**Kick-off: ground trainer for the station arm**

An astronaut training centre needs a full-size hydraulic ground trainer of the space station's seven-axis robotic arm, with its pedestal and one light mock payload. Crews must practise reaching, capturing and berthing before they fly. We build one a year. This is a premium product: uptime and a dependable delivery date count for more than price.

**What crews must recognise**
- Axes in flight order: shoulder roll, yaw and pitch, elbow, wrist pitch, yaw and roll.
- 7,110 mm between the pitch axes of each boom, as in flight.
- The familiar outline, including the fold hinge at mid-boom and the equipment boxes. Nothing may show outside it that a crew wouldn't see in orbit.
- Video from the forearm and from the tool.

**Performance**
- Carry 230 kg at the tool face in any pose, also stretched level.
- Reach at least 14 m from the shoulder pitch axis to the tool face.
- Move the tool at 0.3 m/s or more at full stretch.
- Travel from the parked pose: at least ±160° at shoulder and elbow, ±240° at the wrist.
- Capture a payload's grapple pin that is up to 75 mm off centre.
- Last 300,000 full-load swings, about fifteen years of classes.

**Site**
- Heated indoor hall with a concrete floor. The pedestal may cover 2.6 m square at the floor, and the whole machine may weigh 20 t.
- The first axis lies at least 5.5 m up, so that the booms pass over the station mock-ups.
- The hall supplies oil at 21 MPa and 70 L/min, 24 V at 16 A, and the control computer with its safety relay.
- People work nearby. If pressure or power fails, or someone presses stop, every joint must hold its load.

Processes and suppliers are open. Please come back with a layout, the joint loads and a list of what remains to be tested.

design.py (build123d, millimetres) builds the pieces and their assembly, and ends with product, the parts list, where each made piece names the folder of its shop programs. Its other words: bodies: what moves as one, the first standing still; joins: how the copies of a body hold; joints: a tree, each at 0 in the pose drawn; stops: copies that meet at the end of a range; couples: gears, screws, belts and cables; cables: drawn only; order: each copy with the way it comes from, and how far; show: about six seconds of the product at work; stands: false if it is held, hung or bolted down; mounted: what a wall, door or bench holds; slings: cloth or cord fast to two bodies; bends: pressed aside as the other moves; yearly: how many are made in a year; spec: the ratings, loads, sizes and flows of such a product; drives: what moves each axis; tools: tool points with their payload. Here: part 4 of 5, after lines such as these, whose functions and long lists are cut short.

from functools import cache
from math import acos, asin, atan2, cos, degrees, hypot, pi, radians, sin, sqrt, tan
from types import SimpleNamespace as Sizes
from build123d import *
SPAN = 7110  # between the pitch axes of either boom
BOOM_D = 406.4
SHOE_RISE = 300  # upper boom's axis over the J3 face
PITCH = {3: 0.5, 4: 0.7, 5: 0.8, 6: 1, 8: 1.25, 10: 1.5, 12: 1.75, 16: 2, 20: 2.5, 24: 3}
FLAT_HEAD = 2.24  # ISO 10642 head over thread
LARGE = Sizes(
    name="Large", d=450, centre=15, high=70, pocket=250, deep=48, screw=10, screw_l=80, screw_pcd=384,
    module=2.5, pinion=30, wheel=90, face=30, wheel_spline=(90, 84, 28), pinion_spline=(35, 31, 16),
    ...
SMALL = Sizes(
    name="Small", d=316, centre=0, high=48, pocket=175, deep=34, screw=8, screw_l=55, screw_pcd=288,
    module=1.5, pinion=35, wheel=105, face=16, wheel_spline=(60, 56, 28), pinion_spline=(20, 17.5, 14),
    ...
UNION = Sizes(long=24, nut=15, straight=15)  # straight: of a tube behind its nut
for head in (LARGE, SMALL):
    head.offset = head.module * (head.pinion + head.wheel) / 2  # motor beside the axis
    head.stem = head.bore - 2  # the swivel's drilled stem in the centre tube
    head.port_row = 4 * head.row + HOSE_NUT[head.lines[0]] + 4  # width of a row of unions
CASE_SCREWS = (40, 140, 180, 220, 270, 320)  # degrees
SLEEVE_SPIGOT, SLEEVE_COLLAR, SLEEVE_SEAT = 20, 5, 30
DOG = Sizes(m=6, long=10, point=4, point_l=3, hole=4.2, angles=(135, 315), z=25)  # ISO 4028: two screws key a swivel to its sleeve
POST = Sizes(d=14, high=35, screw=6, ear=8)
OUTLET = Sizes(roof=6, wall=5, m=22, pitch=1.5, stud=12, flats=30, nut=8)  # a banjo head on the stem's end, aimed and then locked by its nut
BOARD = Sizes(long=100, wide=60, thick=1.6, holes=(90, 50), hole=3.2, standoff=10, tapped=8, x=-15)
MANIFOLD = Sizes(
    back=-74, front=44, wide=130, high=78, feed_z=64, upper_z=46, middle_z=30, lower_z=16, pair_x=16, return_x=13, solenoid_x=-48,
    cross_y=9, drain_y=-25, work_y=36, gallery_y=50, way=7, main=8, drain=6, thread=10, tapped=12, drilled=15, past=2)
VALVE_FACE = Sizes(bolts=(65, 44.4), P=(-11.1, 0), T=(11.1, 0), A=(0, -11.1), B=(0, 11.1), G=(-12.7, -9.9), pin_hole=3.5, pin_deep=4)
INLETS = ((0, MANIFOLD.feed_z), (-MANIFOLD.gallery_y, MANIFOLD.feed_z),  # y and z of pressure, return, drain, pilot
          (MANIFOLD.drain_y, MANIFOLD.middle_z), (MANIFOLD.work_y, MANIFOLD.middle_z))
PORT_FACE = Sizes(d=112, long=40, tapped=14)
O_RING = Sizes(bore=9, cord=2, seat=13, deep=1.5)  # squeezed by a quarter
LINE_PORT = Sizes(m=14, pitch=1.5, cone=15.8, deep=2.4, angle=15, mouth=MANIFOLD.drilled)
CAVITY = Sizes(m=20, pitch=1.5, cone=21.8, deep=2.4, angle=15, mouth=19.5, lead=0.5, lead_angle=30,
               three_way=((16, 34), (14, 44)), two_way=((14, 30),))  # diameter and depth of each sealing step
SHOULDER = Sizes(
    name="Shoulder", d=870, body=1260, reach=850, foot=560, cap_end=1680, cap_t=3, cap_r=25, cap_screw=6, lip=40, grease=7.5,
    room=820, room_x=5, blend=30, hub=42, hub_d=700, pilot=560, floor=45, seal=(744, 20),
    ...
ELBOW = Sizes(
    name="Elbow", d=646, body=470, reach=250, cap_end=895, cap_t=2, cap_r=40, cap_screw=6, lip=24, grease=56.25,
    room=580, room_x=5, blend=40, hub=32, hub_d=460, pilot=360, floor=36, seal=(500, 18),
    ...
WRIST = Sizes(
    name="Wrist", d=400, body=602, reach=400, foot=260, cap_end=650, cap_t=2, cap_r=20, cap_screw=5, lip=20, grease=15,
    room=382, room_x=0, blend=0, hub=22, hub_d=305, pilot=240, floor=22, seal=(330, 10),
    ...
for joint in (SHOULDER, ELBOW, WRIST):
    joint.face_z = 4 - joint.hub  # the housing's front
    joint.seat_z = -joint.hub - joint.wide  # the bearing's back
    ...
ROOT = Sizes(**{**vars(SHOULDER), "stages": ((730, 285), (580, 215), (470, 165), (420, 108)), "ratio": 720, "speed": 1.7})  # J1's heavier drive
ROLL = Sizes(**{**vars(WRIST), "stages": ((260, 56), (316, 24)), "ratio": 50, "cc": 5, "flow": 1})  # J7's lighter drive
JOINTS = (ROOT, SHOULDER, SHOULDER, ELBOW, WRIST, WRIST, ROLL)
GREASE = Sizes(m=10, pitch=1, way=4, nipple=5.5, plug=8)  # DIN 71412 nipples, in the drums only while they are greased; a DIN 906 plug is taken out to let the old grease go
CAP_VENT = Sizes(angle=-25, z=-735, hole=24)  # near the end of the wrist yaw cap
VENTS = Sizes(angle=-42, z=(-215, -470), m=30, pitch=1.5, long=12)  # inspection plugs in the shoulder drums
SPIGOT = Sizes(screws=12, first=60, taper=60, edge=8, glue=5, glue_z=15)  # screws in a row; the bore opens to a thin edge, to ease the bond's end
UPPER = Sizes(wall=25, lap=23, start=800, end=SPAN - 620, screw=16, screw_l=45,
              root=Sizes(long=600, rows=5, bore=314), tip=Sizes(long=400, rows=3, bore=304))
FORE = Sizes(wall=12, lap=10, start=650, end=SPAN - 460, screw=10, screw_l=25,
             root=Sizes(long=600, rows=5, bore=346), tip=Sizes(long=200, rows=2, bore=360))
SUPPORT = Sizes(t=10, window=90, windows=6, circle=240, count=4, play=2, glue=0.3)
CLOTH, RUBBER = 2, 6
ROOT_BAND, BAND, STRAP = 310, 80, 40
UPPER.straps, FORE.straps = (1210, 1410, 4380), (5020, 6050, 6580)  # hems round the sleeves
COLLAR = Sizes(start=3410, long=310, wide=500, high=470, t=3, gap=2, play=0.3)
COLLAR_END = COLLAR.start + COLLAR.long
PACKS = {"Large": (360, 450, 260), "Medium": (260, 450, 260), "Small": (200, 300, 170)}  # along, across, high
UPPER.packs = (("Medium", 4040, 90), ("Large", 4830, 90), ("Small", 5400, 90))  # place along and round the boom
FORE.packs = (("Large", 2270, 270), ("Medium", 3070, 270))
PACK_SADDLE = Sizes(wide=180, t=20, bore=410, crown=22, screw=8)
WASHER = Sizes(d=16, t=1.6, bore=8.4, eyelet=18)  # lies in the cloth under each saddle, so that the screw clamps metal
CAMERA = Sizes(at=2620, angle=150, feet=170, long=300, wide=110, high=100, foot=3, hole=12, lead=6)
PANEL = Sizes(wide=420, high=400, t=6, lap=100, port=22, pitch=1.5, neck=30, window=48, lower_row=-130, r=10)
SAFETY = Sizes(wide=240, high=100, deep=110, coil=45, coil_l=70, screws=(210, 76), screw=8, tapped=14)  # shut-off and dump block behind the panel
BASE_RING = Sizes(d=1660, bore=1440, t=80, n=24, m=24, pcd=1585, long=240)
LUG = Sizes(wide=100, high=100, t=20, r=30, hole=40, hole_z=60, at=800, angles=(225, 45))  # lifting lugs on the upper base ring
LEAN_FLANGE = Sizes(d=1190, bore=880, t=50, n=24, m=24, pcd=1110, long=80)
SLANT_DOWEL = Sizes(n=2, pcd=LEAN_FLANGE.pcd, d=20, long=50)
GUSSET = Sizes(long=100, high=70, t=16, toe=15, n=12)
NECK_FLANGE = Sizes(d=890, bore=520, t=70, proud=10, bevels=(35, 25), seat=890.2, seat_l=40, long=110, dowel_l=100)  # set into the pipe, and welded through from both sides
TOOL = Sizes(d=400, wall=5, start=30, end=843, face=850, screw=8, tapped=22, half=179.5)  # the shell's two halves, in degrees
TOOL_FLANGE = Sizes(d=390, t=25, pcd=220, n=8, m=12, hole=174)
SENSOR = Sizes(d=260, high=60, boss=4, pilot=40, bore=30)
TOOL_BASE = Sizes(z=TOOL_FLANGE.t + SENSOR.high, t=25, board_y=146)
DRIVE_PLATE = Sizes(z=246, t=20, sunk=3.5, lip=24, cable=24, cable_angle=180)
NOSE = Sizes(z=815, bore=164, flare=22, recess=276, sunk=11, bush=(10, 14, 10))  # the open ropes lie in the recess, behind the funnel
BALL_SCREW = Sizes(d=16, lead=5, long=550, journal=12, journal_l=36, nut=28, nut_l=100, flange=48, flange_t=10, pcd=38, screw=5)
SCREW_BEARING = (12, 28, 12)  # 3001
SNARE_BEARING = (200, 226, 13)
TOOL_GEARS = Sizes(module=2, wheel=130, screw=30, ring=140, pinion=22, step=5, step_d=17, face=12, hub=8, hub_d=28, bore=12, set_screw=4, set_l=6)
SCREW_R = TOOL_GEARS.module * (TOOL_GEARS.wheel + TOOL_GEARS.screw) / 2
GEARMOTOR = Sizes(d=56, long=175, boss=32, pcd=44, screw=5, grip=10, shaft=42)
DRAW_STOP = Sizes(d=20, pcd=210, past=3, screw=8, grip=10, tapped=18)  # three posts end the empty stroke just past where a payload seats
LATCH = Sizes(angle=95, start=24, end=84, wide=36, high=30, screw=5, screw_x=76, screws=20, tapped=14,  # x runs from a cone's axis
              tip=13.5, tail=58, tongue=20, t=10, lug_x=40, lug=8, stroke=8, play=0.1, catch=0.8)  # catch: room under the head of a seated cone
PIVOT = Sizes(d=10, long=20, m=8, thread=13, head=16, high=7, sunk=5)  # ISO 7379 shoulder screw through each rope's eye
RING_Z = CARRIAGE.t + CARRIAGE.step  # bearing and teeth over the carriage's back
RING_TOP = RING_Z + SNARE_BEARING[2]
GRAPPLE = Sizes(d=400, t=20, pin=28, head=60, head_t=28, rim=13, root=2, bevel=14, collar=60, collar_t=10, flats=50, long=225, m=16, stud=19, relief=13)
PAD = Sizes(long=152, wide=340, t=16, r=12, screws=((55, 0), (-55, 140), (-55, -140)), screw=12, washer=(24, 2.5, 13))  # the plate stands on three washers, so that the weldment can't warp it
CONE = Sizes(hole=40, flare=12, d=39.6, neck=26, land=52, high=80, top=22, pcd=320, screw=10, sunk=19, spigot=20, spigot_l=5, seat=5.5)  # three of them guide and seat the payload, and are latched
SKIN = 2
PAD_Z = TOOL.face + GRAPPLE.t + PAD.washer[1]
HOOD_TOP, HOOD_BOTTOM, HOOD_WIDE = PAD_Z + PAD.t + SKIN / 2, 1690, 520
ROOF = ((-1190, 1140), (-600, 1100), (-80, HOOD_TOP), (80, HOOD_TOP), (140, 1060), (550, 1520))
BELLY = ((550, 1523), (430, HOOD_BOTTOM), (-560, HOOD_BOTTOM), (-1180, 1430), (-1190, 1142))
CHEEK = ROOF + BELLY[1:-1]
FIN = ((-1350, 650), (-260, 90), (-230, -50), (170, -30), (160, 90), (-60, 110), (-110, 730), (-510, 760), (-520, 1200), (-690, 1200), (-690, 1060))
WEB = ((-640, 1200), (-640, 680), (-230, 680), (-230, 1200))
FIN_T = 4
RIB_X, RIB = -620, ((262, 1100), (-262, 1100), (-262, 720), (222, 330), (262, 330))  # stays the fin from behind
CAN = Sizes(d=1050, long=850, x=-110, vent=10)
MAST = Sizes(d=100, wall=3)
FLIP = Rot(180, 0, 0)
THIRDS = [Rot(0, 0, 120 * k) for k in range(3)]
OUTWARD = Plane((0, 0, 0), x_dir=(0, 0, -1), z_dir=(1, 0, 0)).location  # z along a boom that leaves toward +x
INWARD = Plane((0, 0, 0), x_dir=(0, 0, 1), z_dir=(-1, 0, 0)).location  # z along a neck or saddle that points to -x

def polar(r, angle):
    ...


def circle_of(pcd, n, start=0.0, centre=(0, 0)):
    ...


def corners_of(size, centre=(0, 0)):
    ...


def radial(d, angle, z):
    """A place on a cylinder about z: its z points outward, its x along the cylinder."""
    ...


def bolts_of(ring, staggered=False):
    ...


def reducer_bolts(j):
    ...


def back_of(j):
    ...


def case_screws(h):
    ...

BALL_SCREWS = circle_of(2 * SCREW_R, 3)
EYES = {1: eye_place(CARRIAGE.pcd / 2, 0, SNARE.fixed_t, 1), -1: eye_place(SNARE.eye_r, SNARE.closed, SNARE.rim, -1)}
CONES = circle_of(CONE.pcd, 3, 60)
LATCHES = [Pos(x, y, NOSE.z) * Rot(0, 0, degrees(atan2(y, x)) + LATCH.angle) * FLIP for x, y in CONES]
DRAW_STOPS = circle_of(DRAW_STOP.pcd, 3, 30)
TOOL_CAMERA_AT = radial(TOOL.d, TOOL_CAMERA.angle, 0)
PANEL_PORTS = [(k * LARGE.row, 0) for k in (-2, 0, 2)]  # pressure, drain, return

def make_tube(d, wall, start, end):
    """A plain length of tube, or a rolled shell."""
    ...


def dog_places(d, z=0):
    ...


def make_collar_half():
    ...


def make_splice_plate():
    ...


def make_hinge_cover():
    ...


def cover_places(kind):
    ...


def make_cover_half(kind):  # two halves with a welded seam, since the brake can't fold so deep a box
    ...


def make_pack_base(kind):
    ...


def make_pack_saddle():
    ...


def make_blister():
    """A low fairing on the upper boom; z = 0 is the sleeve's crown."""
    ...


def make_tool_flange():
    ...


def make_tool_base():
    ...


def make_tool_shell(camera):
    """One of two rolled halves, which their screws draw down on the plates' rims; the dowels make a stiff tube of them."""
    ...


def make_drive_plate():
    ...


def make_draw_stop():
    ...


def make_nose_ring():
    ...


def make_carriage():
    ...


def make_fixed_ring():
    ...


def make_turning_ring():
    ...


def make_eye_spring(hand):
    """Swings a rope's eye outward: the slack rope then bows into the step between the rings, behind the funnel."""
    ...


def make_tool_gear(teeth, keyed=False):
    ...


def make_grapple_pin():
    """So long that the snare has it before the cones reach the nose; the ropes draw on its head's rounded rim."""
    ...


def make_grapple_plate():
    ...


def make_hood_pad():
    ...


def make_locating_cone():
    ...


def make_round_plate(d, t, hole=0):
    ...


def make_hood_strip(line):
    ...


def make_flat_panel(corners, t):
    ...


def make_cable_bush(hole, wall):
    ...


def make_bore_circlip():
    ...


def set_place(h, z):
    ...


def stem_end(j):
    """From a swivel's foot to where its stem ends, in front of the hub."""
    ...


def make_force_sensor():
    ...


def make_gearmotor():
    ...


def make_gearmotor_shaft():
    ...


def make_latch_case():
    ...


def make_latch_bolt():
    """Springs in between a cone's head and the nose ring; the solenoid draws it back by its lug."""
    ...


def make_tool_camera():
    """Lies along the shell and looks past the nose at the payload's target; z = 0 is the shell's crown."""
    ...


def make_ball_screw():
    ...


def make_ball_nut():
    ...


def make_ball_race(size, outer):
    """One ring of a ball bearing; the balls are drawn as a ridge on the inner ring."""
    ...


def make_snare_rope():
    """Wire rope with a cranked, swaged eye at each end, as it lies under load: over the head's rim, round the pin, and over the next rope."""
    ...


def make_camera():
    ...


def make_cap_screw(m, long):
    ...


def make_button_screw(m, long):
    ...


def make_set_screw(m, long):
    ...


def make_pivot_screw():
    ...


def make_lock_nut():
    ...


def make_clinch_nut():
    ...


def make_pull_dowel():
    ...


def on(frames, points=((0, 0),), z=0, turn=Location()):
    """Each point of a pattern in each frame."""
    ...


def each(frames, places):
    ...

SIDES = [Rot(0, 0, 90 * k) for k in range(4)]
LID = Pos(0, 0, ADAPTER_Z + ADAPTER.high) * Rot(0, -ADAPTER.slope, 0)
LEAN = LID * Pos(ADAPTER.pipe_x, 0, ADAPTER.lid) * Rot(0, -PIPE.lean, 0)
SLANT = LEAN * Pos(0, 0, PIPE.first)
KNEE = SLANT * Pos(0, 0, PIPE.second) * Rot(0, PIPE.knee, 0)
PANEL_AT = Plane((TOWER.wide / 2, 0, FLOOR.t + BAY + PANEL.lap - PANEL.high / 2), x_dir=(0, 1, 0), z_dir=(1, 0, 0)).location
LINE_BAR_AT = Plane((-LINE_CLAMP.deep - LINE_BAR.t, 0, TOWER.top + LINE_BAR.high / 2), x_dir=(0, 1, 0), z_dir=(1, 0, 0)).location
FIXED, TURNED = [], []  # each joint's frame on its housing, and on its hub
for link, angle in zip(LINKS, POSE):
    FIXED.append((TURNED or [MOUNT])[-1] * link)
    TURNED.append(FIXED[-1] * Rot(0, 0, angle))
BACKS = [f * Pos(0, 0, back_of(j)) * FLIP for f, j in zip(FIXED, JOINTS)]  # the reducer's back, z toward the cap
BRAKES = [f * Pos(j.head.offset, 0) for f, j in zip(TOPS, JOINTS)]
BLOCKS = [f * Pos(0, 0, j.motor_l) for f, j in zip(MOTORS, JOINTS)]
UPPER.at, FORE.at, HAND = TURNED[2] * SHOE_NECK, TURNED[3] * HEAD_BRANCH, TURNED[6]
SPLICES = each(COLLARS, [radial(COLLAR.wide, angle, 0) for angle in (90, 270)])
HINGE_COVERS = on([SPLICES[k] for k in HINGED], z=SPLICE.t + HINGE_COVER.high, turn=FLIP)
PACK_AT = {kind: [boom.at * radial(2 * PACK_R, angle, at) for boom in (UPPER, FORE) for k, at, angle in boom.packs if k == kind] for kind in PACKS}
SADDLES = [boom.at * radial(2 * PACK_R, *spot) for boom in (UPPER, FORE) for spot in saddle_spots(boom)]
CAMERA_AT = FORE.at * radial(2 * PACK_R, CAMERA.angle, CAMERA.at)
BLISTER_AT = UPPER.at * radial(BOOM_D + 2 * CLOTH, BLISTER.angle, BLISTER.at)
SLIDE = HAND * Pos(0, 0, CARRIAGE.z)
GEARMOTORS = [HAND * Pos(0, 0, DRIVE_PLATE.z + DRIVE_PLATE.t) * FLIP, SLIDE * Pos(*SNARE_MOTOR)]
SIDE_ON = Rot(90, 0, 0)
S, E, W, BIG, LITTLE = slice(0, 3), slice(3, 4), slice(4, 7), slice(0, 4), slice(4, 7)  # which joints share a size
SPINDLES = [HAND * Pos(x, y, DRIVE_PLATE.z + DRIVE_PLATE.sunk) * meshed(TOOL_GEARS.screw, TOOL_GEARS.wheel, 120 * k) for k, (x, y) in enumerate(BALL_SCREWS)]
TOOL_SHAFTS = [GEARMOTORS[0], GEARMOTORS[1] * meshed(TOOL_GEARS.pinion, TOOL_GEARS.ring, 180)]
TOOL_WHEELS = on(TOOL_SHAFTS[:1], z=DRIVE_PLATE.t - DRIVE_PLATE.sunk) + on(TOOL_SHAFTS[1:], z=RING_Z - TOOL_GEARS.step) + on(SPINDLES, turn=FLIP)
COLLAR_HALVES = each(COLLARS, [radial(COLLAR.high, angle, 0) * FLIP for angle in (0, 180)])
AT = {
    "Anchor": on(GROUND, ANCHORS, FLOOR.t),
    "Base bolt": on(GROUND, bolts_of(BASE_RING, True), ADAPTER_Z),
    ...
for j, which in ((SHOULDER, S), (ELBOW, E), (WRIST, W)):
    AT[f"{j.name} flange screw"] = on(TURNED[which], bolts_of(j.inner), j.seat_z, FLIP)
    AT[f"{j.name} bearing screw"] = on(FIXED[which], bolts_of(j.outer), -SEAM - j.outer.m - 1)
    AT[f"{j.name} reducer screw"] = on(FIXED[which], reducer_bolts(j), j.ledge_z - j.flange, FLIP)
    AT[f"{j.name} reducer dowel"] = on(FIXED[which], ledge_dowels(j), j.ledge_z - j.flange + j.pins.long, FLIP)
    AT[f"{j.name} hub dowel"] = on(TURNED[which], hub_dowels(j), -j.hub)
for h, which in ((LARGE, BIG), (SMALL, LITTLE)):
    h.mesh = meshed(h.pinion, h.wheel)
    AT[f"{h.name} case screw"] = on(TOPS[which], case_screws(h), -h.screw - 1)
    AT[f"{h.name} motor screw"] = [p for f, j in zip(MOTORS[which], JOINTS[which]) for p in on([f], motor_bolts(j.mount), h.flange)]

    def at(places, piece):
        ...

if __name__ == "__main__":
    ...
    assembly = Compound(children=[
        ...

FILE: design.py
        UPPER.at * Pos(0, 0, UPPER.start) * make_tube(BOOM_D + 2 * RUBBER, RUBBER, 0, ROOT_BAND),  # Root band-1
        *at([UPPER.at * Pos(0, 0, COLLAR.start - BAND), FORE.at * Pos(0, 0, COLLAR_END)], make_tube(BOOM_D + 2 * RUBBER, RUBBER, 0, BAND)),  # Collar band
        *at(COLLAR_HALVES, make_collar_half()),  # Collar half
        *at(AT["Collar nut"], make_clinch_nut()),  # Collar nut
        *at(SPLICES, make_splice_plate()),  # Splice plate
        *at(HINGE_COVERS, make_hinge_cover()),  # Hinge cover
        *at(AT["Splice screw"], make_button_screw(6, 30)),  # Splice screw
        *at(on(SADDLES, [(-PACK_SADDLE.t / 2, 0)], turn=Plane.YZ.location), make_pack_saddle()),  # Pack saddle
        *at(AT["Saddle washer"], make_round_plate(WASHER.d, WASHER.t, WASHER.bore)),  # Saddle washer
        *at(AT["Saddle screw"], make_cap_screw(8, 35)),  # Saddle screw
        *at(PACK_AT["Large"], make_pack_base("Large")),  # Large pack base
        *at(each(PACK_AT["Large"], cover_places("Large")), make_cover_half("Large")),  # Large cover half
        *at(PACK_AT["Medium"], make_pack_base("Medium")),  # Medium pack base
        *at(each(PACK_AT["Medium"], cover_places("Medium")), make_cover_half("Medium")),  # Medium cover half
        *at(PACK_AT["Small"], make_pack_base("Small")),  # Small pack base
        *at(each(PACK_AT["Small"], cover_places("Small")), make_cover_half("Small")),  # Small cover half
        *at(AT["Pack screw"], make_button_screw(6, 10)),  # Pack screw
        *at(AT["Pack nut"], make_clinch_nut()),  # Pack nut
        CAMERA_AT * make_camera(),  # Camera-1
        FORE.at * radial(BOOM_D, CAMERA.angle, CAMERA.at) * make_cable_bush(CAMERA.hole, FORE.wall),  # Camera grommet-1
        BLISTER_AT * make_blister(),  # Blister-1
        HAND * make_tool_flange(),  # Tool flange-1
        HAND * Pos(0, 0, TOOL_FLANGE.t) * make_force_sensor(),  # Force sensor-1
        *at(AT["Sensor screw"], make_cap_screw(12, 30)),  # Sensor screw
        HAND * Pos(0, 0, TOOL_BASE.z) * make_tool_base(),  # Tool base-1
        *at(AT["Tool base screw"], make_cap_screw(12, 45)),  # Tool base screw
        HAND * make_tool_shell(True),  # Tool shell-1
        HAND * SIDES[2] * make_tool_shell(False),  # Tool cover-1
        HAND * TOOL_CAMERA_AT * make_tool_camera(),  # Tool camera-1
        *at(AT["Tool camera screw"], make_cap_screw(TOOL.screw, 30)),  # Tool camera screw
        *at(AT["Shell screw"], make_button_screw(TOOL.screw, 20)),  # Shell screw
        *at(AT["Shell dowel"], make_pull_dowel()),  # Shell dowel
        HAND * Pos(0, 0, DRIVE_PLATE.z) * make_drive_plate(),  # Drive plate-1
        *at(on([HAND], DRAW_STOPS, DRIVE_PLATE.z + DRIVE_PLATE.t), make_draw_stop()),  # Draw stop
        *at(AT["Draw stop screw"], make_cap_screw(DRAW_STOP.screw, 25)),  # Draw stop screw
        HAND * Pos(*polar(SCREW_R, DRIVE_PLATE.cable_angle), DRIVE_PLATE.z + DRIVE_PLATE.t) * make_cable_bush(DRIVE_PLATE.cable, DRIVE_PLATE.t),  # Tool grommet-1
        HAND * make_nose_ring(),  # Nose ring-1
        *at(each([HAND], LATCHES), make_latch_case()),  # Latch case
        *at(each([HAND], LATCHES), make_latch_bolt()),  # Latch bolt
        *at(AT["Latch screw"], make_cap_screw(LATCH.screw, 40)),  # Latch screw
        *at(on([HAND], BALL_SCREWS, NOSE.z), make_round_plate(NOSE.bush[1], NOSE.bush[2], NOSE.bush[0])),  # Spindle bush
        *at(GEARMOTORS, make_gearmotor()),  # Gearmotor
        *at(TOOL_SHAFTS, make_gearmotor_shaft()),  # Gearmotor shaft
        *at(AT["Gearmotor screw"], make_cap_screw(5, 16)),  # Gearmotor screw
        TOOL_WHEELS[0] * make_tool_gear(TOOL_GEARS.wheel, keyed=True),  # Draw wheel-1
        TOOL_WHEELS[1] * make_tool_gear(TOOL_GEARS.pinion, keyed=True),  # Snare pinion-1
        *at(TOOL_WHEELS[2:], make_tool_gear(TOOL_GEARS.screw)),  # Spindle gear
        *at(AT["Gear set screw"], make_set_screw(TOOL_GEARS.set_screw, TOOL_GEARS.set_l)),  # Gear set screw
        *at(AT["Spindle nut"], make_lock_nut()),  # Spindle nut
        *at(SPINDLES, make_ball_race(SCREW_BEARING, True)),  # Spindle bearing outer
        *at(SPINDLES, make_ball_race(SCREW_BEARING, False)),  # Spindle bearing inner
        *at(on(SPINDLES, turn=FLIP), make_bore_circlip()),  # Spindle circlip
        *at(on(SPINDLES, z=SCREW_BEARING[2]), make_ball_screw()),  # Ball screw
        *at(on(each([SLIDE], THIRDS), [(SCREW_R, 0)]), make_ball_nut()),  # Ball nut
        *at(AT["Ball nut screw"], make_cap_screw(5, 25)),  # Ball nut screw
        SLIDE * make_carriage(),  # Carriage-1
        SLIDE * Pos(0, 0, RING_Z) * make_ball_race(SNARE_BEARING, True),  # Snare bearing outer-1
        SLIDE * Pos(0, 0, RING_Z) * make_ball_race(SNARE_BEARING, False),  # Snare bearing inner-1
        SLIDE * Pos(0, 0, RING_Z) * make_turning_ring(),  # Turning ring-1
        SLIDE * Pos(0, 0, RING_TOP) * make_fixed_ring(),  # Fixed ring-1
        *at(AT["Ring screw"], make_cap_screw(6, 25)),  # Ring screw
        *at(AT["Pivot screw"], make_pivot_screw()),  # Pivot screw
        *at(on(each([SLIDE], THIRDS), z=RING_TOP), make_snare_rope()),  # Snare rope
        *at(on(each([SLIDE], THIRDS), z=RING_TOP, turn=EYES[1]), make_eye_spring(1)),  # Fixed eye spring
        *at(on(each([SLIDE], THIRDS), z=RING_TOP, turn=EYES[-1]), make_eye_spring(-1)),  # Turning eye spring
        HAND * Pos(0, 0, TOOL.face) * make_grapple_pin(),  # Grapple pin-1
        HAND * Pos(0, 0, TOOL.face) * make_grapple_plate(),  # Grapple plate-1
        *at(AT["Locating cone"], make_locating_cone()),  # Locating cone
        *at(AT["Cone screw"], make_cap_screw(CONE.screw, CONE.high)),  # Cone screw
        HAND * Pos(0, 0, PAD_Z) * make_hood_pad(),  # Hood pad-1
        *at(AT["Pad washer"], make_round_plate(*PAD.washer)),  # Pad washer
        *at(AT["Pad screw"], make_cap_screw(PAD.screw, 25)),  # Pad screw
        HAND * make_hood_strip(ROOF),  # Hood roof-1
        HAND * make_hood_strip(BELLY),  # Hood belly-1
        *at(on([HAND], [(0, HOOD_WIDE / 2 + SKIN), (0, -HOOD_WIDE / 2)], turn=SIDE_ON), make_flat_panel(CHEEK, SKIN)),  # Hood cheek
        HAND * Pos(0, HOOD_WIDE / 2 + SKIN + FIN_T) * SIDE_ON * make_flat_panel(FIN, FIN_T),  # Payload fin-1
        HAND * Pos(0, -HOOD_WIDE / 2 - SKIN) * SIDE_ON * make_flat_panel(WEB, FIN_T),  # Payload web-1
        HAND * Pos(RIB_X, 0) * Plane.YZ.location * make_flat_panel(RIB, FIN_T),  # Payload rib-1
        HAND * make_tube(MAST.d, MAST.wall, HOOD_TOP + SKIN / 2, HOOD_BOTTOM - SKIN / 2),  # Payload mast-1
        HAND * Pos(CAN.x, 0, HOOD_BOTTOM + 1.5 * SKIN) * make_tube(CAN.d, SKIN, 0, CAN.long),  # Payload can-1
        *at([HAND * Pos(CAN.x, 0, HOOD_BOTTOM + SKIN / 2 + z) for z in (0, CAN.long + SKIN)], make_round_plate(CAN.d, SKIN, CAN.vent)),  # Can end
    ])


# ================================================================ product: pieces
STEEL, ALU, SHEET, CAST_ALU, SPUN, GEAR_STEEL = "structural steel S355", "aluminium 6061-T6", "aluminium 5052-H32", "aluminium A356", "aluminium 3003-H14", "case-hardening steel 16MnCr5"
HARD_ALU = "aluminium 7075-T6"
BEIGE, WHITE, DARK, GREY, SLATE, BLACK = (f"{colour} paint" for colour in ("#b7b48c", "#e6e7d8", "#2c2b27", "#8b9088", "#566052", "#1d1d21"))


def made(material, finish, *names, **more):
    return {name: {"folder": name.lower().replace(" ", "_"), "material": material, "finish": finish, **more} for name in names}


def bought(what, finish, kilos, material="steel", **more):
    """The parts of one unit, each with its mass."""
    return {name: {"bought": what, "finish": finish, "material": material, "grams": 1000 * kg, **more} for name, kg in kilos.items()}


def dowel(name, d, long):
    return bought(f"hardened dowel pin {d} m6 x {long}, steel, ISO 8734", "ground steel", {name: round(d * d * long / 162000, 3)})


def threads(points, m, z0, z1, male=False, pitch=None, at=Location()):
    ends = [[list((at * Pos(x, y, z)).position) for z in (z0, z1)] for x, y in points]
    return [{"male": male, "d": m, "pitch": pitch or PITCH[m], "from": a, "to": b} for a, b in ends]


def stud(m, long, pitch=None):
    return threads([(0, 0)], m, 0, -long, True, pitch)


RATED_MPA, RELIEF_MPA, SUPPLY_MPA = 14, 15, 21  # the first two across a motor
CARTRIDGE_THREAD = stud(CAVITY.m, MANIFOLD.thread, CAVITY.pitch)
PANEL_THREAD, COUPLING_THREAD = (stud(PANEL.port, long, PANEL.pitch) for long in (PANEL.neck, SAFETY.tapped - 2))
pieces = {
    **made(STEEL, GREY, "Floor plate", "Tower leg", "Tower beam", "Tower brace", "Deck", "Line bar", "Service panel", "Drum flange"),
    **made(STEEL, SLATE, "Pedestal drum"),
    **made(STEEL, DARK, "Base ring", "Lifting lug", "Lower slant flange", "Upper slant flange"),
    **made(STEEL, BEIGE, "Base spacer", "Adapter drum", "Adapter lid", "Lean pipe", "Knee pipe", "Neck pipe", "Gusset", "Neck flange"),
    **made("ductile iron", BEIGE, "Shoulder housing"),  # EN-GJS-600-3
    **made("alloy steel 42CrMo4", WHITE, "Root shoe"),  # EN 10293; the foundry quenches and tempers it to a yield of 550 before it is machined
    **made(CAST_ALU, WHITE, "Elbow housing"),  # EN 1706; the foundry solution treats and ages all A356 to a yield of 190 before it is machined
    **made(CAST_ALU, BEIGE, "Forearm head", "Wrist pitch housing", "Wrist housing"),
    **made(SPUN, BEIGE, "Shoulder cap", "Wrist cap", "Wrist yaw cap", "Elbow hatch"),
    **made(SPUN, WHITE, "Elbow cap"),
    **made("alloy steel 42CrMo4", "blackened steel", "Shoulder hub", "Elbow hub"),
    **made(HARD_ALU, "anodised aluminium", "Wrist hub", "Manifold", "Turning ring", "Fixed ring", "Draw wheel"),
    **made(HARD_ALU, "black anodised aluminium", "Shoulder seal ring", "Elbow seal ring"),
    **made(HARD_ALU, BEIGE, "Wrist seal ring"),
    **made(ALU, BEIGE, "Splice plate", "Pack saddle", "Tool flange", "Nose ring"),
    **made(ALU, "anodised aluminium", "Large gear case", "Elbow gear case", "Small gear case", "Large line sleeve", "Small line sleeve", "Swivel post",
           "Tool base", "Drive plate", "Carriage", "Draw stop"),
    **made(GEAR_STEEL, "steel", "Large wheel", "Large pinion", "Small wheel", "Small pinion"),
    **made("stainless steel 303", "stainless steel", "Spindle gear", "Snare pinion"),
    **made("acetal (POM)", "black plastic", "Line clamp"),
    **made("FR4", "green", "Joint board", "Tool board"),
    **made(ALU, WHITE, "Upper boom", "Forearm boom"),
    **made(ALU, "aluminium", "Upper conduit", "Forearm conduit"),
    **made("ABS", "black plastic", "Upper line support", "Forearm line support"),
    **made("fabric", "#eceee4 fabric", "Root sleeve", "Upper sleeve", "Fore sleeve", "Tip sleeve", "Sleeve hem"),
    **made("rubber EPDM", "black rubber", "Root band", "Collar band"),
    **made(SHEET, SLATE, "Tail cover"),
    **made(SHEET, BEIGE, "Tool shell", "Tool cover", "Collar half", "Hinge cover", *[f"{kind} {part}" for kind in PACKS for part in ("cover half", "pack base")]),
    **made("PA12", WHITE, "Blister"),
    **made(SHEET, BLACK, "Hood roof", "Hood belly", "Hood cheek", "Payload fin", "Payload rib", "Payload can", "Can end", "Hood pad"),
    **made(ALU, BLACK, "Grapple plate"),
    **made(SHEET, SLATE, "Payload web"),
    **made(ALU, "aluminium", "Payload mast"),
    **made(ALU, "anodised aluminium", "Locating cone"),
    **made("stainless steel 303", "stainless steel", "Grapple pin"),
    **made("spring steel", "steel", "Fixed eye spring", "Turning eye spring"),
    **bought("load-holding cartridge valve 2/2, spring closed, pilot opened, M20 x 1.5, 50 L/min", "zinc steel", {"Holding valve": 0.12}, threads=CARTRIDGE_THREAD),
    **bought(f"relief cartridge valve with refill check, {RELIEF_MPA} MPa, M20 x 1.5, 50 L/min", "zinc steel", {"Relief valve": 0.12}, threads=CARTRIDGE_THREAD),
    **bought("port plug with O-ring M10 x 1, ISO 6149-4", "zinc steel", {"Port plug": 0.009}, threads=stud(10, 8, 1)),
    **bought("pressure sensor 25 MPa, 4 to 20 mA, 24 V, M10 x 1", "stainless steel", {"Pressure sensor": 0.05}, threads=stud(10, MANIFOLD.thread, 1)),
    **bought("solenoid cartridge valve 3/2, 24 V 12 W, M20 x 1.5", "black plastic", {"Brake solenoid": 0.22}, threads=CARTRIDGE_THREAD),
    **bought("six-axis force and moment sensor, 16 kN, 6 kN m, with overload stops for 60 kN and 20 kN m, 5 V, RS-422", "stainless steel", {"Force sensor": 16},
             threads=threads(bolts_of(TOOL_FLANGE, True), TOOL_FLANGE.m, SENSOR.high, SENSOR.high - 22)),
    **bought("planetary gear motor 56 mm with brake and multi-turn absolute SSI encoder, 24 V, 15 rpm, 20 N m, keyed shaft", "steel", {"Gearmotor": 1.9, "Gearmotor shaft": 0.05}),
    **bought(f"ball screw and double nut 16 x 5, thread {BALL_SCREW.long} long, ends machined", "bright steel", {"Ball screw": 0.83, "Ball nut": 0.38}),
    **bought("double-row ball bearing 3001, 12 x 28 x 12", "ground steel", {"Spindle bearing outer": 0.02, "Spindle bearing inner": 0.015}),
    **bought("bore circlip DIN 472 28 x 1.2, groove 29.4 x 1.3", "blackened steel", {"Spindle circlip": 0.002}, "spring steel", flexible=True),
    **bought("thin section bearing 200 x 226 x 13, four-point", "ground steel", {"Snare bearing outer": 0.35, "Snare bearing inner": 0.35}),
    **bought("sintered bronze bush 10 x 14 x 10", "bronze", {"Spindle bush": 0.005}, "sintered bronze"),
    **bought("wire rope 5 mm, 7 x 19, 14 kN, with two swaged eyes", "stainless steel", {"Snare rope": 0.05}, "stainless cord", flexible=True),  # stranded 316 wire
    **bought("shoulder screw 10 x 20, M8, ISO 7379, 12.9", "blackened steel", {"Pivot screw": 0.026}, threads=threads([(0, 0)], PIVOT.m, -2.8, -PIVOT.thread, True)),
    **bought("dog point set screw M6 x 10, ISO 4028", "blackened steel", {"Dog screw": 0.0015}, threads=stud(DOG.m, DOG.long - DOG.point_l)),
    **bought(f"snap-in rubber cable grommet for a {CAMERA.hole} mm hole", "black rubber", {"Camera grommet": 0.001}, "rubber NBR"),
    **bought(f"snap-in rubber cable grommet for a {DRIVE_PLATE.cable} mm hole", "black rubber", {"Tool grommet": 0.005}, "rubber NBR"),
    **bought(f"snap-in rubber vent grommet with gauze for a {CAP_VENT.hole} mm hole", "black rubber", {"Cap vent": 0.002}, "rubber NBR"),
    **bought("grease nipple M10x1, DIN 71412 A, straight", "zinc steel", {"Grease nipple": 0.006}, threads=stud(GREASE.m, GREASE.nipple, GREASE.pitch)),
    **bought("taper screw plug DIN906 M10x1, steel, hexagon socket 5", "blackened steel", {"Grease plug": 0.004}, threads=stud(GREASE.m, GREASE.plug, GREASE.pitch)),
    **bought("boom camera with coax video, 24 V 5 W", DARK, {"Camera": 2.2}, "aluminium"),
    **bought("slim camera with ring light and coax video, on a saddle foot, 24 V 8 W", DARK, {"Tool camera": 1.6}, "aluminium"),
    **bought("solenoid bolt with position switch, spring applied, 8 mm stroke, holds 20 kN, 24 V 6 W", "zinc steel", {"Latch case": 0.35, "Latch bolt": 0.07}),
    **bought("hydraulic safety block, two monitored shut-off and dump valves, 24 V 30 W each, 25 MPa, 80 L/min, drain relief 0.3 MPa", "#2f5fa8 paint", {"Safety block": 19},
             threads=threads(PANEL_PORTS, PANEL.port, 0, -SAFETY.tapped, pitch=PANEL.pitch) + threads(corners_of(SAFETY.screws), SAFETY.screw, 0, -SAFETY.tapped)),
    **bought("flat-face coupling nipple DN16, ISO 16028, M22 x 1.5, 25 MPa", "zinc steel", {"Coupling": 0.25}, threads=COUPLING_THREAD),
    **bought("flat-face coupling socket DN19, ISO 16028, M22 x 1.5, 25 MPa", "zinc steel", {"Return coupling": 0.5}, threads=COUPLING_THREAD),
    **bought("open stud union 18L, ISO 8434-1, M22 x 1.5", "zinc steel", {"Drain union": 0.15}, threads=COUPLING_THREAD),
    **bought("keyed hybrid panel socket, 24 V 16 A, CAN pair and two coax ways, M22 x 1.5", "nickel", {"Panel socket": 0.08}, "brass", threads=PANEL_THREAD),
    **bought("keyed panel socket, 12 ways, 24 V 2 A, M22 x 1.5", "nickel", {"Safety socket": 0.06}, "brass", threads=PANEL_THREAD),
    **bought("emergency stop button, two positive-break contacts, 24 V 2 A, M22 x 1.5", "#c0281e plastic", {"Stop button": 0.05}, "PA6", threads=PANEL_THREAD),
    **bought("lock nut M22 x 1.5", "zinc steel", {"Panel nut": 0.025}, threads=threads([(0, 0)], PANEL.port, 0, 8, pitch=PANEL.pitch)),
    **bought("thin nut M22 x 1.5, ISO 8675", "zinc steel", {"Outlet nut": 0.025}, threads=threads([(0, 0)], OUTLET.m, 0, OUTLET.nut, pitch=OUTLET.pitch)),
    **dowel("Slant dowel", SLANT_DOWEL.d, SLANT_DOWEL.long),
    **dowel("Mount dowel", SHOULDER.dowel.d, NECK_FLANGE.dowel_l),
    **bought("hardened pull dowel 10 m6 x 20, tapped M6, ISO 8735", "ground steel", {"Shell dowel": 0.01}),
    **bought("foundation bolt M36 with washer and nut", "zinc steel", {"Anchor": 1.2}),
    **bought("socket screw plug DIN 906 M30 x 1.5", "blackened steel", {"Inspection plug": 0.06}, threads=stud(VENTS.m, VENTS.long, VENTS.pitch)),
    **bought("socket cap screw M24 x 170, 12.9", "blackened steel", {"Shoulder flange screw": 0.76}, threads=stud(24, SHOULDER.inner.long)),
    **bought("countersunk socket screw M16 x 45, 10.9", "blackened steel", {"Upper boom screw": 0.08},
             threads=threads([(0, 0)], UPPER.screw, (1 - FLAT_HEAD) * UPPER.screw / 2, -UPPER.screw_l, True)),
    **bought("socket cap screw M24 x 110, 12.9", "blackened steel", {"Mount screw": 0.55}, threads=stud(24, NECK_FLANGE.long)),
    **bought("hexagon standoff M3 x 10, male and female", "brass", {"Standoff": 0.002}, "brass",
             threads=stud(3, 6) + threads([(0, 0)], 3, BOARD.standoff, BOARD.standoff - 7)),
    **{name: {"bought": size} for name, size in {
        "Base bolt": f"ISO4017 M24x{BASE_RING.long}", "Slant bolt": f"ISO4017 M24x{LEAN_FLANGE.long}",
        "Large cap screw": "ISO7380 M6x12", "Small cap screw": "ISO7380 M5x10", "Hatch screw": "ISO7380 M6x12", "Valve screw": "ISO4762 M8x120",
        "Reader screw": "ISO4762 M3x16", "Swivel screw": "ISO4762 M6x55", "Sleeve set screw": "ISO4026 M4x8", "Board screw": "ISO4762 M3x6",
        "Forearm screw": f"ISO10642 M{FORE.screw}x{FORE.screw_l}", "Tool base screw": "ISO4762 M12x45", "Pad screw": "ISO4762 M12x25", "Pad washer": "ISO7089 M12",
        "Splice screw": "ISO7380 M6x30", "Saddle screw": "ISO4762 M8x35", "Pack screw": "ISO7380 M6x10", "Sensor screw": "ISO4762 M12x30",
        "Shell screw": "ISO7380 M8x20", "Gearmotor screw": "ISO4762 M5x16", "Gear set screw": "ISO4026 M4x6", "Spindle nut": "ISO7040 M10",
        "Ball nut screw": "ISO4762 M5x25", "Ring screw": "ISO4762 M6x25", "Cone screw": f"ISO4762 M10x{CONE.high}", "Clamp screw": "ISO4762 M8x60",
        "Safety block screw": "ISO4762 M8x16", "Tail screw": "ISO7380 M6x12", "Tool camera screw": "ISO4762 M8x30", "Draw stop screw": "ISO4762 M8x25", "Latch screw": "ISO4762 M5x40",
        "Saddle washer": "ISO7089 M8", "Collar nut": "CLINCH M6", "Pack nut": "CLINCH M6", "Port seal": f"ORING {O_RING.bore}x{O_RING.cord}"}.items()}}
pieces["Grapple pin"]["threads"] = threads([(0, 0)], GRAPPLE.m, 3, GRAPPLE.stud, True)
pieces["Grapple plate"]["threads"] = threads([(0, 0)], GRAPPLE.m, 0, GRAPPLE.t) + threads(CONES, CONE.screw, CONE.seat, GRAPPLE.t)
pieces["Gearmotor"]["threads"] = threads(circle_of(GEARMOTOR.pcd, 4, 45), GEARMOTOR.screw, 0, -10)
for j, outer, inner, seal in ((SHOULDER, 70, 85, 1.6), (ELBOW, 32, 30, 0.7), (WRIST, 6.5, 7.5, 0.15)):
    pieces |= bought(f"preloaded double-row roller bearing, bolted, sealed, with four grease holes, {j.bore} x {j.seat} x {j.wide}", "ground steel",
                     {f"{j.name} bearing outer": outer, f"{j.name} bearing inner": inner}, "bearing steel")
    pieces |= bought(f"shaft seal {j.hub_d} x {j.seal[0]} x {j.seal[1]}", "black rubber", {f"{j.name} lip seal": seal}, "rubber NBR")
    pieces.setdefault(f"{j.name} flange screw", {"bought": f"ISO4762 M{j.inner.m}x{j.inner.long}"})
    pieces[f"{j.name} bearing screw"] = {"bought": f"ISO4762 M{j.outer.m}x{j.outer.long}"}
    pieces[f"{j.name} reducer screw"] = {"bought": f"ISO4762 M{j.outer.m}x{j.outer.short}"}
    pieces |= dowel(f"{j.name} hub dowel", j.dowel.d, j.dowel.long) | dowel(f"{j.name} reducer dowel", j.pins.d, j.pins.long)
# Driven backward, with the gearing's friction added, the reliefs lift at 509, 424, 127, 16.7 and 2.5 kN m, and the brakes slip at 533, 444, 130, 17.5 and 3.1
REDUCERS = {"Shoulder roll": "four-stage planetary reducer, 720 to 1, 315 kN m at 0.5 rpm, 545 kN m peak",
            "Shoulder": "four-stage planetary reducer, 600 to 1, 260 kN m at 0.5 rpm, 450 kN m peak",
            "Elbow": "compound planetary reducer, 320 to 1, 80 kN m at 0.5 rpm, 132 kN m peak",
            "Wrist": "cycloidal reducer, 105 to 1, 4900 N m at 15 rpm, 8100 N m at 2 rpm, 12250 N m start and stop, 24500 N m shock",
            "Roll": "strain wave reducer, 50 to 1, 1700 N m at 2 rpm, 3500 N m peak"}
for name, j, kilos, motor, swivel in (("Shoulder roll", ROOT, (690, 260, 23), 23, 29), ("Shoulder", SHOULDER, (600, 235, 20), 23, 27), ("Elbow", ELBOW, (188, 82, 9), 14, 21),
                                      ("Wrist", WRIST, (45, 14, 2), 5.5, 5.5), ("Roll", ROLL, (17, 11, 1), 3.5, 3)):
    h, end = j.head, stem_end(j) - OUTLET.roof
    j.drive, j.motor, j.brake = (name, name, name) if j is ROLL else (name, j.name, j.mount.name)
    j.swivel, j.valve = name if j is ROOT else j.brake, "Servo valve" if j.name == SHOULDER.name else f"{name} servo valve"
    pieces |= bought(f"hollow flanged {REDUCERS[name]}, output serrated {j.spline.d} x {j.spline.teeth}", "#4a5560 paint",
                     {f"{name} reducer {part}": kg for part, kg in zip(("case", "output", "input"), kilos)})
    pieces[f"{name} reducer case"]["threads"] = threads(case_screws(h), h.screw, 0, -23, at=Pos(0, 0, back_of(j)) * FLIP)
    pieces |= bought(f"hydraulic axial piston motor {j.cc} cm3, 21 MPa, flange {j.mount.pilot} B4, with SSI encoder", "#2f5fa8 paint",
                     {f"{j.motor} motor case": 0.75 * motor, f"{j.motor} motor shaft": 0.25 * motor})
    pieces[f"{j.motor} motor case"]["threads"] = threads(corners_of(VALVE_FACE.bolts), 8, j.motor_l, j.motor_l - PORT_FACE.tapped)
    pieces |= bought(f"servo valve ISO 10372-04, 21 MPa, {j.flow} L/min, coils in series 400 ohm 7.5 mA", "#2f5fa8 paint", {j.valve: 1.1}, "aluminium")
    ways = "slip ring on a port block that ends the four oil lines" if j is ROLL else f"four-way hydraulic swivel {h.swivel_d} with slip ring, stem {h.stem} x {-end}"
    pieces |= bought(f"{ways}, 25 MPa, 24 V 16 A, CAN pair and two coax ways", "stainless steel", {f"{j.swivel} swivel stator": 0.55 * swivel, f"{j.swivel} swivel rotor": 0.45 * swivel})
    pieces[f"{j.swivel} swivel rotor"]["threads"] = ([t for p in dog_places(h.sleeve + 16, -POST.high) for t in threads([(0, 0)], DOG.m, 0, -8, at=p)]
                                                     + threads([(0, 0)] * (j is not ROLL), OUTLET.m, end + 3, end - OUTLET.stud, True, OUTLET.pitch))
for j, torque, brake in ((SHOULDER, 200, 14), (ELBOW, 110, 11), (WRIST, 40, 3.5), (ROLL, 15, 3.5)):
    pieces |= bought(f"multi-disc brake {torque} N m, spring applied, pressure released, flange {j.mount.pilot} B4", "#2e7d5b paint",
                     {f"{j.brake} brake case": 0.8 * brake, f"{j.brake} brake shaft": 0.2 * brake})

for h, adaptor, grams, outlet in ((LARGE, "Large line adaptor", 55, 5), (SMALL, "Line adaptor", 40, 1.5)):
    pieces |= bought(f"stud union with O-ring M14 x 1.5, ISO 6149, with nut for {h.tube} mm tube", "zinc steel", {adaptor: grams / 1000}, threads=stud(LINE_PORT.m, MANIFOLD.thread, LINE_PORT.pitch))
    pieces |= bought(f"four-way banjo head with seals for a swivel's {h.stem} mm stem, 25 MPa", "stainless steel", {f"{h.name} swivel outlet": outlet})
    pieces |= bought(f"rotary shaft seal {h.sleeve + SLEEVE_COLLAR} x {h.seal[0]} x {h.seal[1]}, type A, nbr", "black rubber", {f"{h.name} sleeve seal": h.seal[0] / 2500}, "rubber NBR")
    pieces |= bought(f"magnetic encoder ring and reader {h.ring}, bore {h.sleeve}, absolute 19 bit", "black", {f"{h.name} encoder ring": 0.4, f"{h.name} encoder reader": 0.03})
    pieces[f"{h.name} encoder ring"]["threads"] = threads([(0, 0)], 4, 0, -8, at=set_place(h, 14))
    pieces[f"{h.name} case screw"] = {"bought": f"ISO4762 M{h.screw}x{h.screw_l}"}
    pieces[f"{h.name} motor screw"] = {"bought": f"ISO4762 M{h.bolt}x{h.bolt_l}"}
    for gear, (d, _, t) in (("wheel", h.wheel_clip), ("pinion", h.pinion_clip)):
        pieces |= bought(f"external circlip DIN 471 {d} x {t}", "blackened steel", {f"{h.name} {gear} circlip": d * d * t / 500000}, "spring steel", flexible=True)

# ================================================================ product: bodies, joints and order
AXES = ("shoulder roll", "shoulder yaw", "shoulder pitch", "elbow", "wrist pitch", "wrist yaw", "wrist roll")
LINK_NAMES = ("pedestal", "yaw drum", "pitch drum", "upper arm", "forearm", "wrist yaw drum", "wrist roll drum", "end effector")
CARRIED = ("Shoulder housing-2", "Shoulder housing-3", "Root shoe-1", "Forearm head-1", "Wrist housing-1", "Wrist housing-2", "Tool flange-1")
EFFICIENCY = (0.81, 0.81, 0.81, 0.81, 0.72, 0.72, 0.72)  # motor and gearing
LATCH_NAMES = ("latch 1", "latch 2", "latch 3")
BACK_OFF = 400  # the tool backs so far off a payload that it has set down
bodies, joins, joints, stops, couples, drives, order = {name: [] for name in LINK_NAMES}, [], [], [], [], [], []


def copies(name, count, lot=0):
    """The names of one lot of copies of a piece."""
    return [f"{name}-{lot * count + k + 1}" for k in range(count)]


def way(frame, sign=1):
    return list(frame.z_axis.direction * sign)


def put(body, names, frame=Location(), travel=300, sign=1, join=None):
    """A step of the order along the frame's z; it also gives the copies to their body, and joins them (kind, to what)."""
    names = [names] if isinstance(names, str) else list(names)
    for name, owner in zip(names, body if isinstance(body, tuple) else [body] * len(names)):
        bodies.setdefault(owner, []).append(name)
        joins.extend([name, other, join[0]] for other in (join[1:] if join else ()))
    return {"put": names, "from": way(frame, sign), "travel": travel}


def fasten(body, name, count=None, lot=0, travel=250):
    """Steps that drive one lot of fasteners: those that point the same way go in together."""
    count, ways = count or len(AT[name]), {}
    for copy, place in zip(copies(name, count, lot), AT[name][lot * count:]):
        ways.setdefault(tuple(round(v, 3) for v in way(place)), (place, []))[1].append(copy)
    return [put(body, names, place, travel) for place, names in ways.values()]


def reach_in(body, name, frame, lift):
    """Fasteners under an overhang: each comes in from the side, toward the frame's axis, then down its hole."""
    outward = [(place.position - frame.position).project_to_plane(Plane((0, 0, 0), z_dir=way(frame))).normalized() for place in AT[name]]
    return [{"put": put(body, copy)["put"], "path": [way(place, lift), list(out * 1500)]} for copy, place, out in zip(copies(name, len(outward)), AT[name], outward)]


def from_link(i, names, middle):
    """Parts that go on a swivel's stem from inside the next link, while that is still empty; middle: their height over the hub."""
    frame = TURNED[i]
    if i in (3, 6):  # straight through the elbow's hatch, or the tool flange
        return put(LINK_NAMES[i + 1], names, frame, 700)
    lift, out = (SHOE_RISE, OUTWARD) if i == 2 else (JOINTS[i + 1].foot, INWARD)
    return {"put": put(LINK_NAMES[i + 1], names)["put"], "path": [way(frame, lift - middle), way(frame * out, 1800)]}


def wrap(body, names, join, how="wound"):
    return {"put": put(body, names, join=join)["put"], "in_place": how}


def group(name, steps, frame, travel, sign=1):
    return [{"group": name, "steps": steps}, {"put": [f"@{name}"], "from": way(frame, sign), "travel": travel}]


def clinched(body, sheet, nut, lot, frame, join=None):
    """A folded piece gets its four nuts on the bench, and then goes on."""
    joins.extend([copy, sheet, "press"] for copy in copies(nut, 4, lot))
    return group(f"{sheet} with nuts", [put(body, sheet, join=join), *fasten(body, nut, 4, lot, 20)], frame, 300)


def hinge(name, on_body, moves, frame, **more):
    joints.append({"name": name, "type": "hinge", "on": on_body, "moves": moves, "at": list(frame.position), "axis": way(frame), **more})


def slide(name, moves, frame, **more):
    joints.append({"name": name, "type": "slide", "on": "end effector", "moves": moves, "at": list(frame.position), "axis": way(frame), **more})


def pedestal_steps():
    """All welds are MAG. The tower's head and each bend are welded apart and stress relieved at 600 C; their flanges are then machined, in a cradle."""
    b, legs = "pedestal", copies("Tower leg", 4)
    steps = [put(b, "Floor plate-1"), *fasten(b, "Anchor"), put(b, legs, join=("weld", "Floor plate-1"))]
    for k in range(8):
        brace = f"Tower brace-{k + 1}"
        steps += [put(b, brace, travel=4000, join=("weld", f"Tower beam-{k - 3}" if k > 3 else "Floor plate-1")),
                  put(b, f"Tower beam-{k + 1}", travel=2500, join=("weld", brace, legs[k % 4], legs[(k - 1) % 4]))]
    steps += group("tower head", [put(b, "Deck-1", join=("weld", *legs, *copies("Tower beam", 4, 1))), put(b, "Line bar-1", join=("weld", "Deck-1")),
                                  put(b, "Pedestal drum-1", join=("weld", "Deck-1")), put(b, "Drum flange-1", join=("weld", "Pedestal drum-1"))], Location(), 300)
    steps += [put(b, "Service panel-1", PANEL_AT, join=("weld", "Tower beam-1")),
              put(b, "Safety block-1", PANEL_AT, sign=-1), *fasten(b, "Safety block screw"),
              put(b, ["Coupling-1", "Drain union-1", "Return coupling-1", "Panel socket-1", "Safety socket-1", "Stop button-1"], PANEL_AT), *fasten(b, "Panel nut", travel=40),
              put(b, "Line clamp-1", LINE_BAR_AT), put(b, "Line clamp-2", LINE_BAR_AT), *fasten(b, "Clamp screw"), put(b, "Base ring-1"), put(b, "Base spacer-1")]
    steps += group("lower bend", [put(b, "Base ring-2"), put(b, "Adapter drum-1", join=("weld", "Base ring-2")), put(b, "Adapter lid-1", LID, join=("weld", "Adapter drum-1")),
                                  put(b, copies("Lifting lug", len(LUG.angles)), travel=900, join=("weld", "Base ring-2")),
                                  put(b, "Lean pipe-1", LEAN, 900, join=("weld", "Adapter lid-1")), put(b, "Lower slant flange-1", LEAN, join=("weld", "Lean pipe-1"))], Location(), 300)
    steps += reach_in(b, "Base bolt", Location(), BASE_RING.long + 5) + [put(b, copies("Slant dowel", SLANT_DOWEL.n), SLANT, join=("press", "Lower slant flange-1"))]
    upper = [put(b, "Upper slant flange-1"), put(b, "Knee pipe-1", SLANT, join=("weld", "Upper slant flange-1")),
             put(b, copies("Gusset", GUSSET.n), SLANT, 600, join=("weld", "Upper slant flange-1", "Knee pipe-1")),
             put(b, "Neck pipe-1", KNEE, 600, join=("weld", "Knee pipe-1")), put(b, "Neck flange-1", KNEE, join=("weld", "Neck pipe-1")),
             put(b, "Shoulder housing-1", KNEE)]
    for name, join in (("Mount screw", None), ("Mount dowel", ("press", "Neck flange-1"))):
        upper.append({"put": put(b, copies(name, len(AT[name])), join=join)["put"], "path": [way(KNEE, -NECK_FLANGE.long - 20), way(SLANT, -900)]})
    return steps + group("upper bend", upper, SLANT, 300) + reach_in(b, "Slant bolt", SLANT, LEAN_FLANGE.long + 5)


def joint_steps(i):
    """One joint: bearing, hub and seal from the front, the next link on the hub, then the drive from behind, its shaft into the hub."""
    j, axis, front, back, n = JOINTS[i], AXES[i], FIXED[i], BACKS[i], i + 1
    h, still, moving, geared, rotor = j.head, LINK_NAMES[i], LINK_NAMES[i + 1], f"{axis} input", f"{axis} rotor"
    before = lambda key: sum(getattr(k, key) == getattr(j, key) for k in JOINTS[:i])
    own, unit, motor, discs, swivel = (lambda part, key=key: f"{getattr(j, key)} {part}-{before(key) + 1}" for key in ("name", "drive", "motor", "brake", "swivel"))
    head, mount = (lambda part, key=key: f"{getattr(j, key).name} {part}-{before(key) + 1}" for key in ("head", "mount"))
    lot, head_lot = before("name"), before("head")

    hinge(axis, still, moving, front, range=[-j.travel, j.travel])  # no hard stop: the controller ends the travel and keeps the links apart
    hinge(geared, still, geared, back * FLIP)
    hinge(rotor, still, rotor, BRAKES[i] * FLIP)
    couples.append({"follows": geared, "drive": axis, "ratio": j.ratio if h is LARGE else -j.ratio, "between": [unit("reducer input"), unit("reducer output")], "unit": True})
    couples.append({"follows": rotor, "drive": geared, "ratio": -h.wheel / h.pinion, "between": [head("pinion"), head("wheel")]})
    per_mpa = j.cc / (2 * pi) * j.ratio * h.wheel / h.pinion * EFFICIENCY[i]
    drives.append({"joint": axis, "by": [motor("motor case"), motor("motor shaft")], "rated": round(per_mpa * RATED_MPA, -2), "peak": round(per_mpa * RELIEF_MPA, -2), "speed": j.speed, "brake": True})

    brake = [put((still, rotor), [discs("brake case"), discs("brake shaft")]), put(rotor, head("pinion"), front), put(rotor, head("pinion circlip"), front, join=("snap", discs("brake shaft")))]
    valves = [put(still, f"Manifold-{n}"), *fasten(still, "Large line adaptor" if h is LARGE else "Line adaptor", len(INLETS), head_lot),
              *fasten(still, "Line adaptor", 1, len(BLOCKS[LITTLE]) * len(INLETS) + i), *fasten(still, "Brake solenoid", 1, i), *fasten(still, "Port seal", 3, i), *fasten(still, "Port plug", 5, i),
              *[step for part in ("Holding valve", "Relief valve", "Pressure sensor") for step in fasten(still, part, 2, i)]]
    brake, valves = group(f"{axis} brake", brake, back, 300), group(f"{axis} manifold", valves, back, 300)
    greasers = [fasten(still, "Grease plug", 1, 5 * i + k, 100) for k in range(5)]  # one in the gear case, four round the bearing
    drive = [put((still, moving, geared), [unit("reducer case"), unit("reducer output"), unit("reducer input")]),
             put(moving, head("line sleeve"), back, join=("glue", unit("reducer output"))),  # retaining compound
             put(geared, head("wheel"), back), put(geared, head("wheel circlip"), back, join=("snap", unit("reducer input"))),
             put(still, mount("gear case"), back), *fasten(still, f"{h.name} case screw", len(CASE_SCREWS), head_lot),
             put(still, head("sleeve seal"), back, join=("press", mount("gear case"))), *fasten(still, "Grease nipple", 1, i, 100), *greasers[0],
             put((moving, still), [head("encoder ring"), head("encoder reader")], back), *fasten(moving, "Sleeve set screw", 1, i), *fasten(still, "Reader screw", 2, i),
             *fasten(still, "Swivel post", 2, i), put((still, moving), [swivel("swivel stator"), swivel("swivel rotor")], back, j.cap_end),
             *fasten(still, "Swivel screw", 2, i), *fasten(moving, "Dog screw", 2, i, 40),
             brake[1], put((still, rotor), [motor("motor case"), motor("motor shaft")], back), *fasten(still, f"{h.name} motor screw", 4, head_lot, 400),
             valves[1], put(still, f"{j.valve}-{before('valve') + 1}", back), *fasten(still, "Valve screw", 4, i),
             *fasten(still, "Standoff", 4, i, 500), put(still, f"Joint board-{n}", back, 500), *fasten(still, "Board screw", 4, i, 500)]
    steps = [put((still, moving), [own("bearing outer"), own("bearing inner")], front), put(still, own("seal ring"), front),
             *fasten(still, f"{j.name} bearing screw", j.outer.n, lot), *sum(greasers[1:], []), put(moving, own("hub"), front),
             put(moving, copies(f"{j.name} hub dowel", j.dowel.n, lot), front, join=("press", own("hub"))), put(still, own("lip seal"), front, join=("press", own("seal ring"))),
             put(moving, CARRIED[i], front), *fasten(moving, f"{j.name} flange screw", j.inner.n, lot, j.cap_end),
             brake[0], valves[0], *group(f"{axis} drive", drive, back, 2 * j.body), *fasten(still, f"{j.name} reducer screw", len(reducer_bolts(j)), lot, j.cap_end),
             put(still, copies(f"{j.name} reducer dowel", j.pins.n, lot), back, j.cap_end, join=("press", unit("reducer case")))]
    if j is not ROLL:
        steps += [from_link(i, head("swivel outlet"), h.outlet_z + (h.outlet_t + UNION.long) / 2), from_link(i, f"Outlet nut-{n}", h.outlet_z + h.outlet_t)]
    return steps


def boom_steps(boom, body, name, root, tip):
    """The tube is screwed on its spigots, and epoxy is then pumped into the laps. The conduit gets its discs on the bench, and keeps a draw wire."""
    tube, conduit, screw = f"{name} boom-1", f"{name} conduit-1", "Upper boom screw" if boom is UPPER else "Forearm screw"
    supports, rows = copies(f"{name} line support", SUPPORT.count), [fasten(body, screw, SPIGOT.screws, row) for row in range(boom.root.rows + boom.tip.rows)]
    inside = [put(body, conduit), *[put(body, support, boom.at, SPAN, join=("glue", conduit)) for support in supports]]
    joins.append([supports[0], root, "glue"])
    return [put(body, tube, boom.at, 800, join=("glue", root)), *sum(rows[:boom.root.rows], []), *group(f"{body} conduit", inside, boom.at, SPAN),
            put(body, tip, boom.at, 800, join=("glue", tube)), *sum(rows[boom.root.rows:], [])]
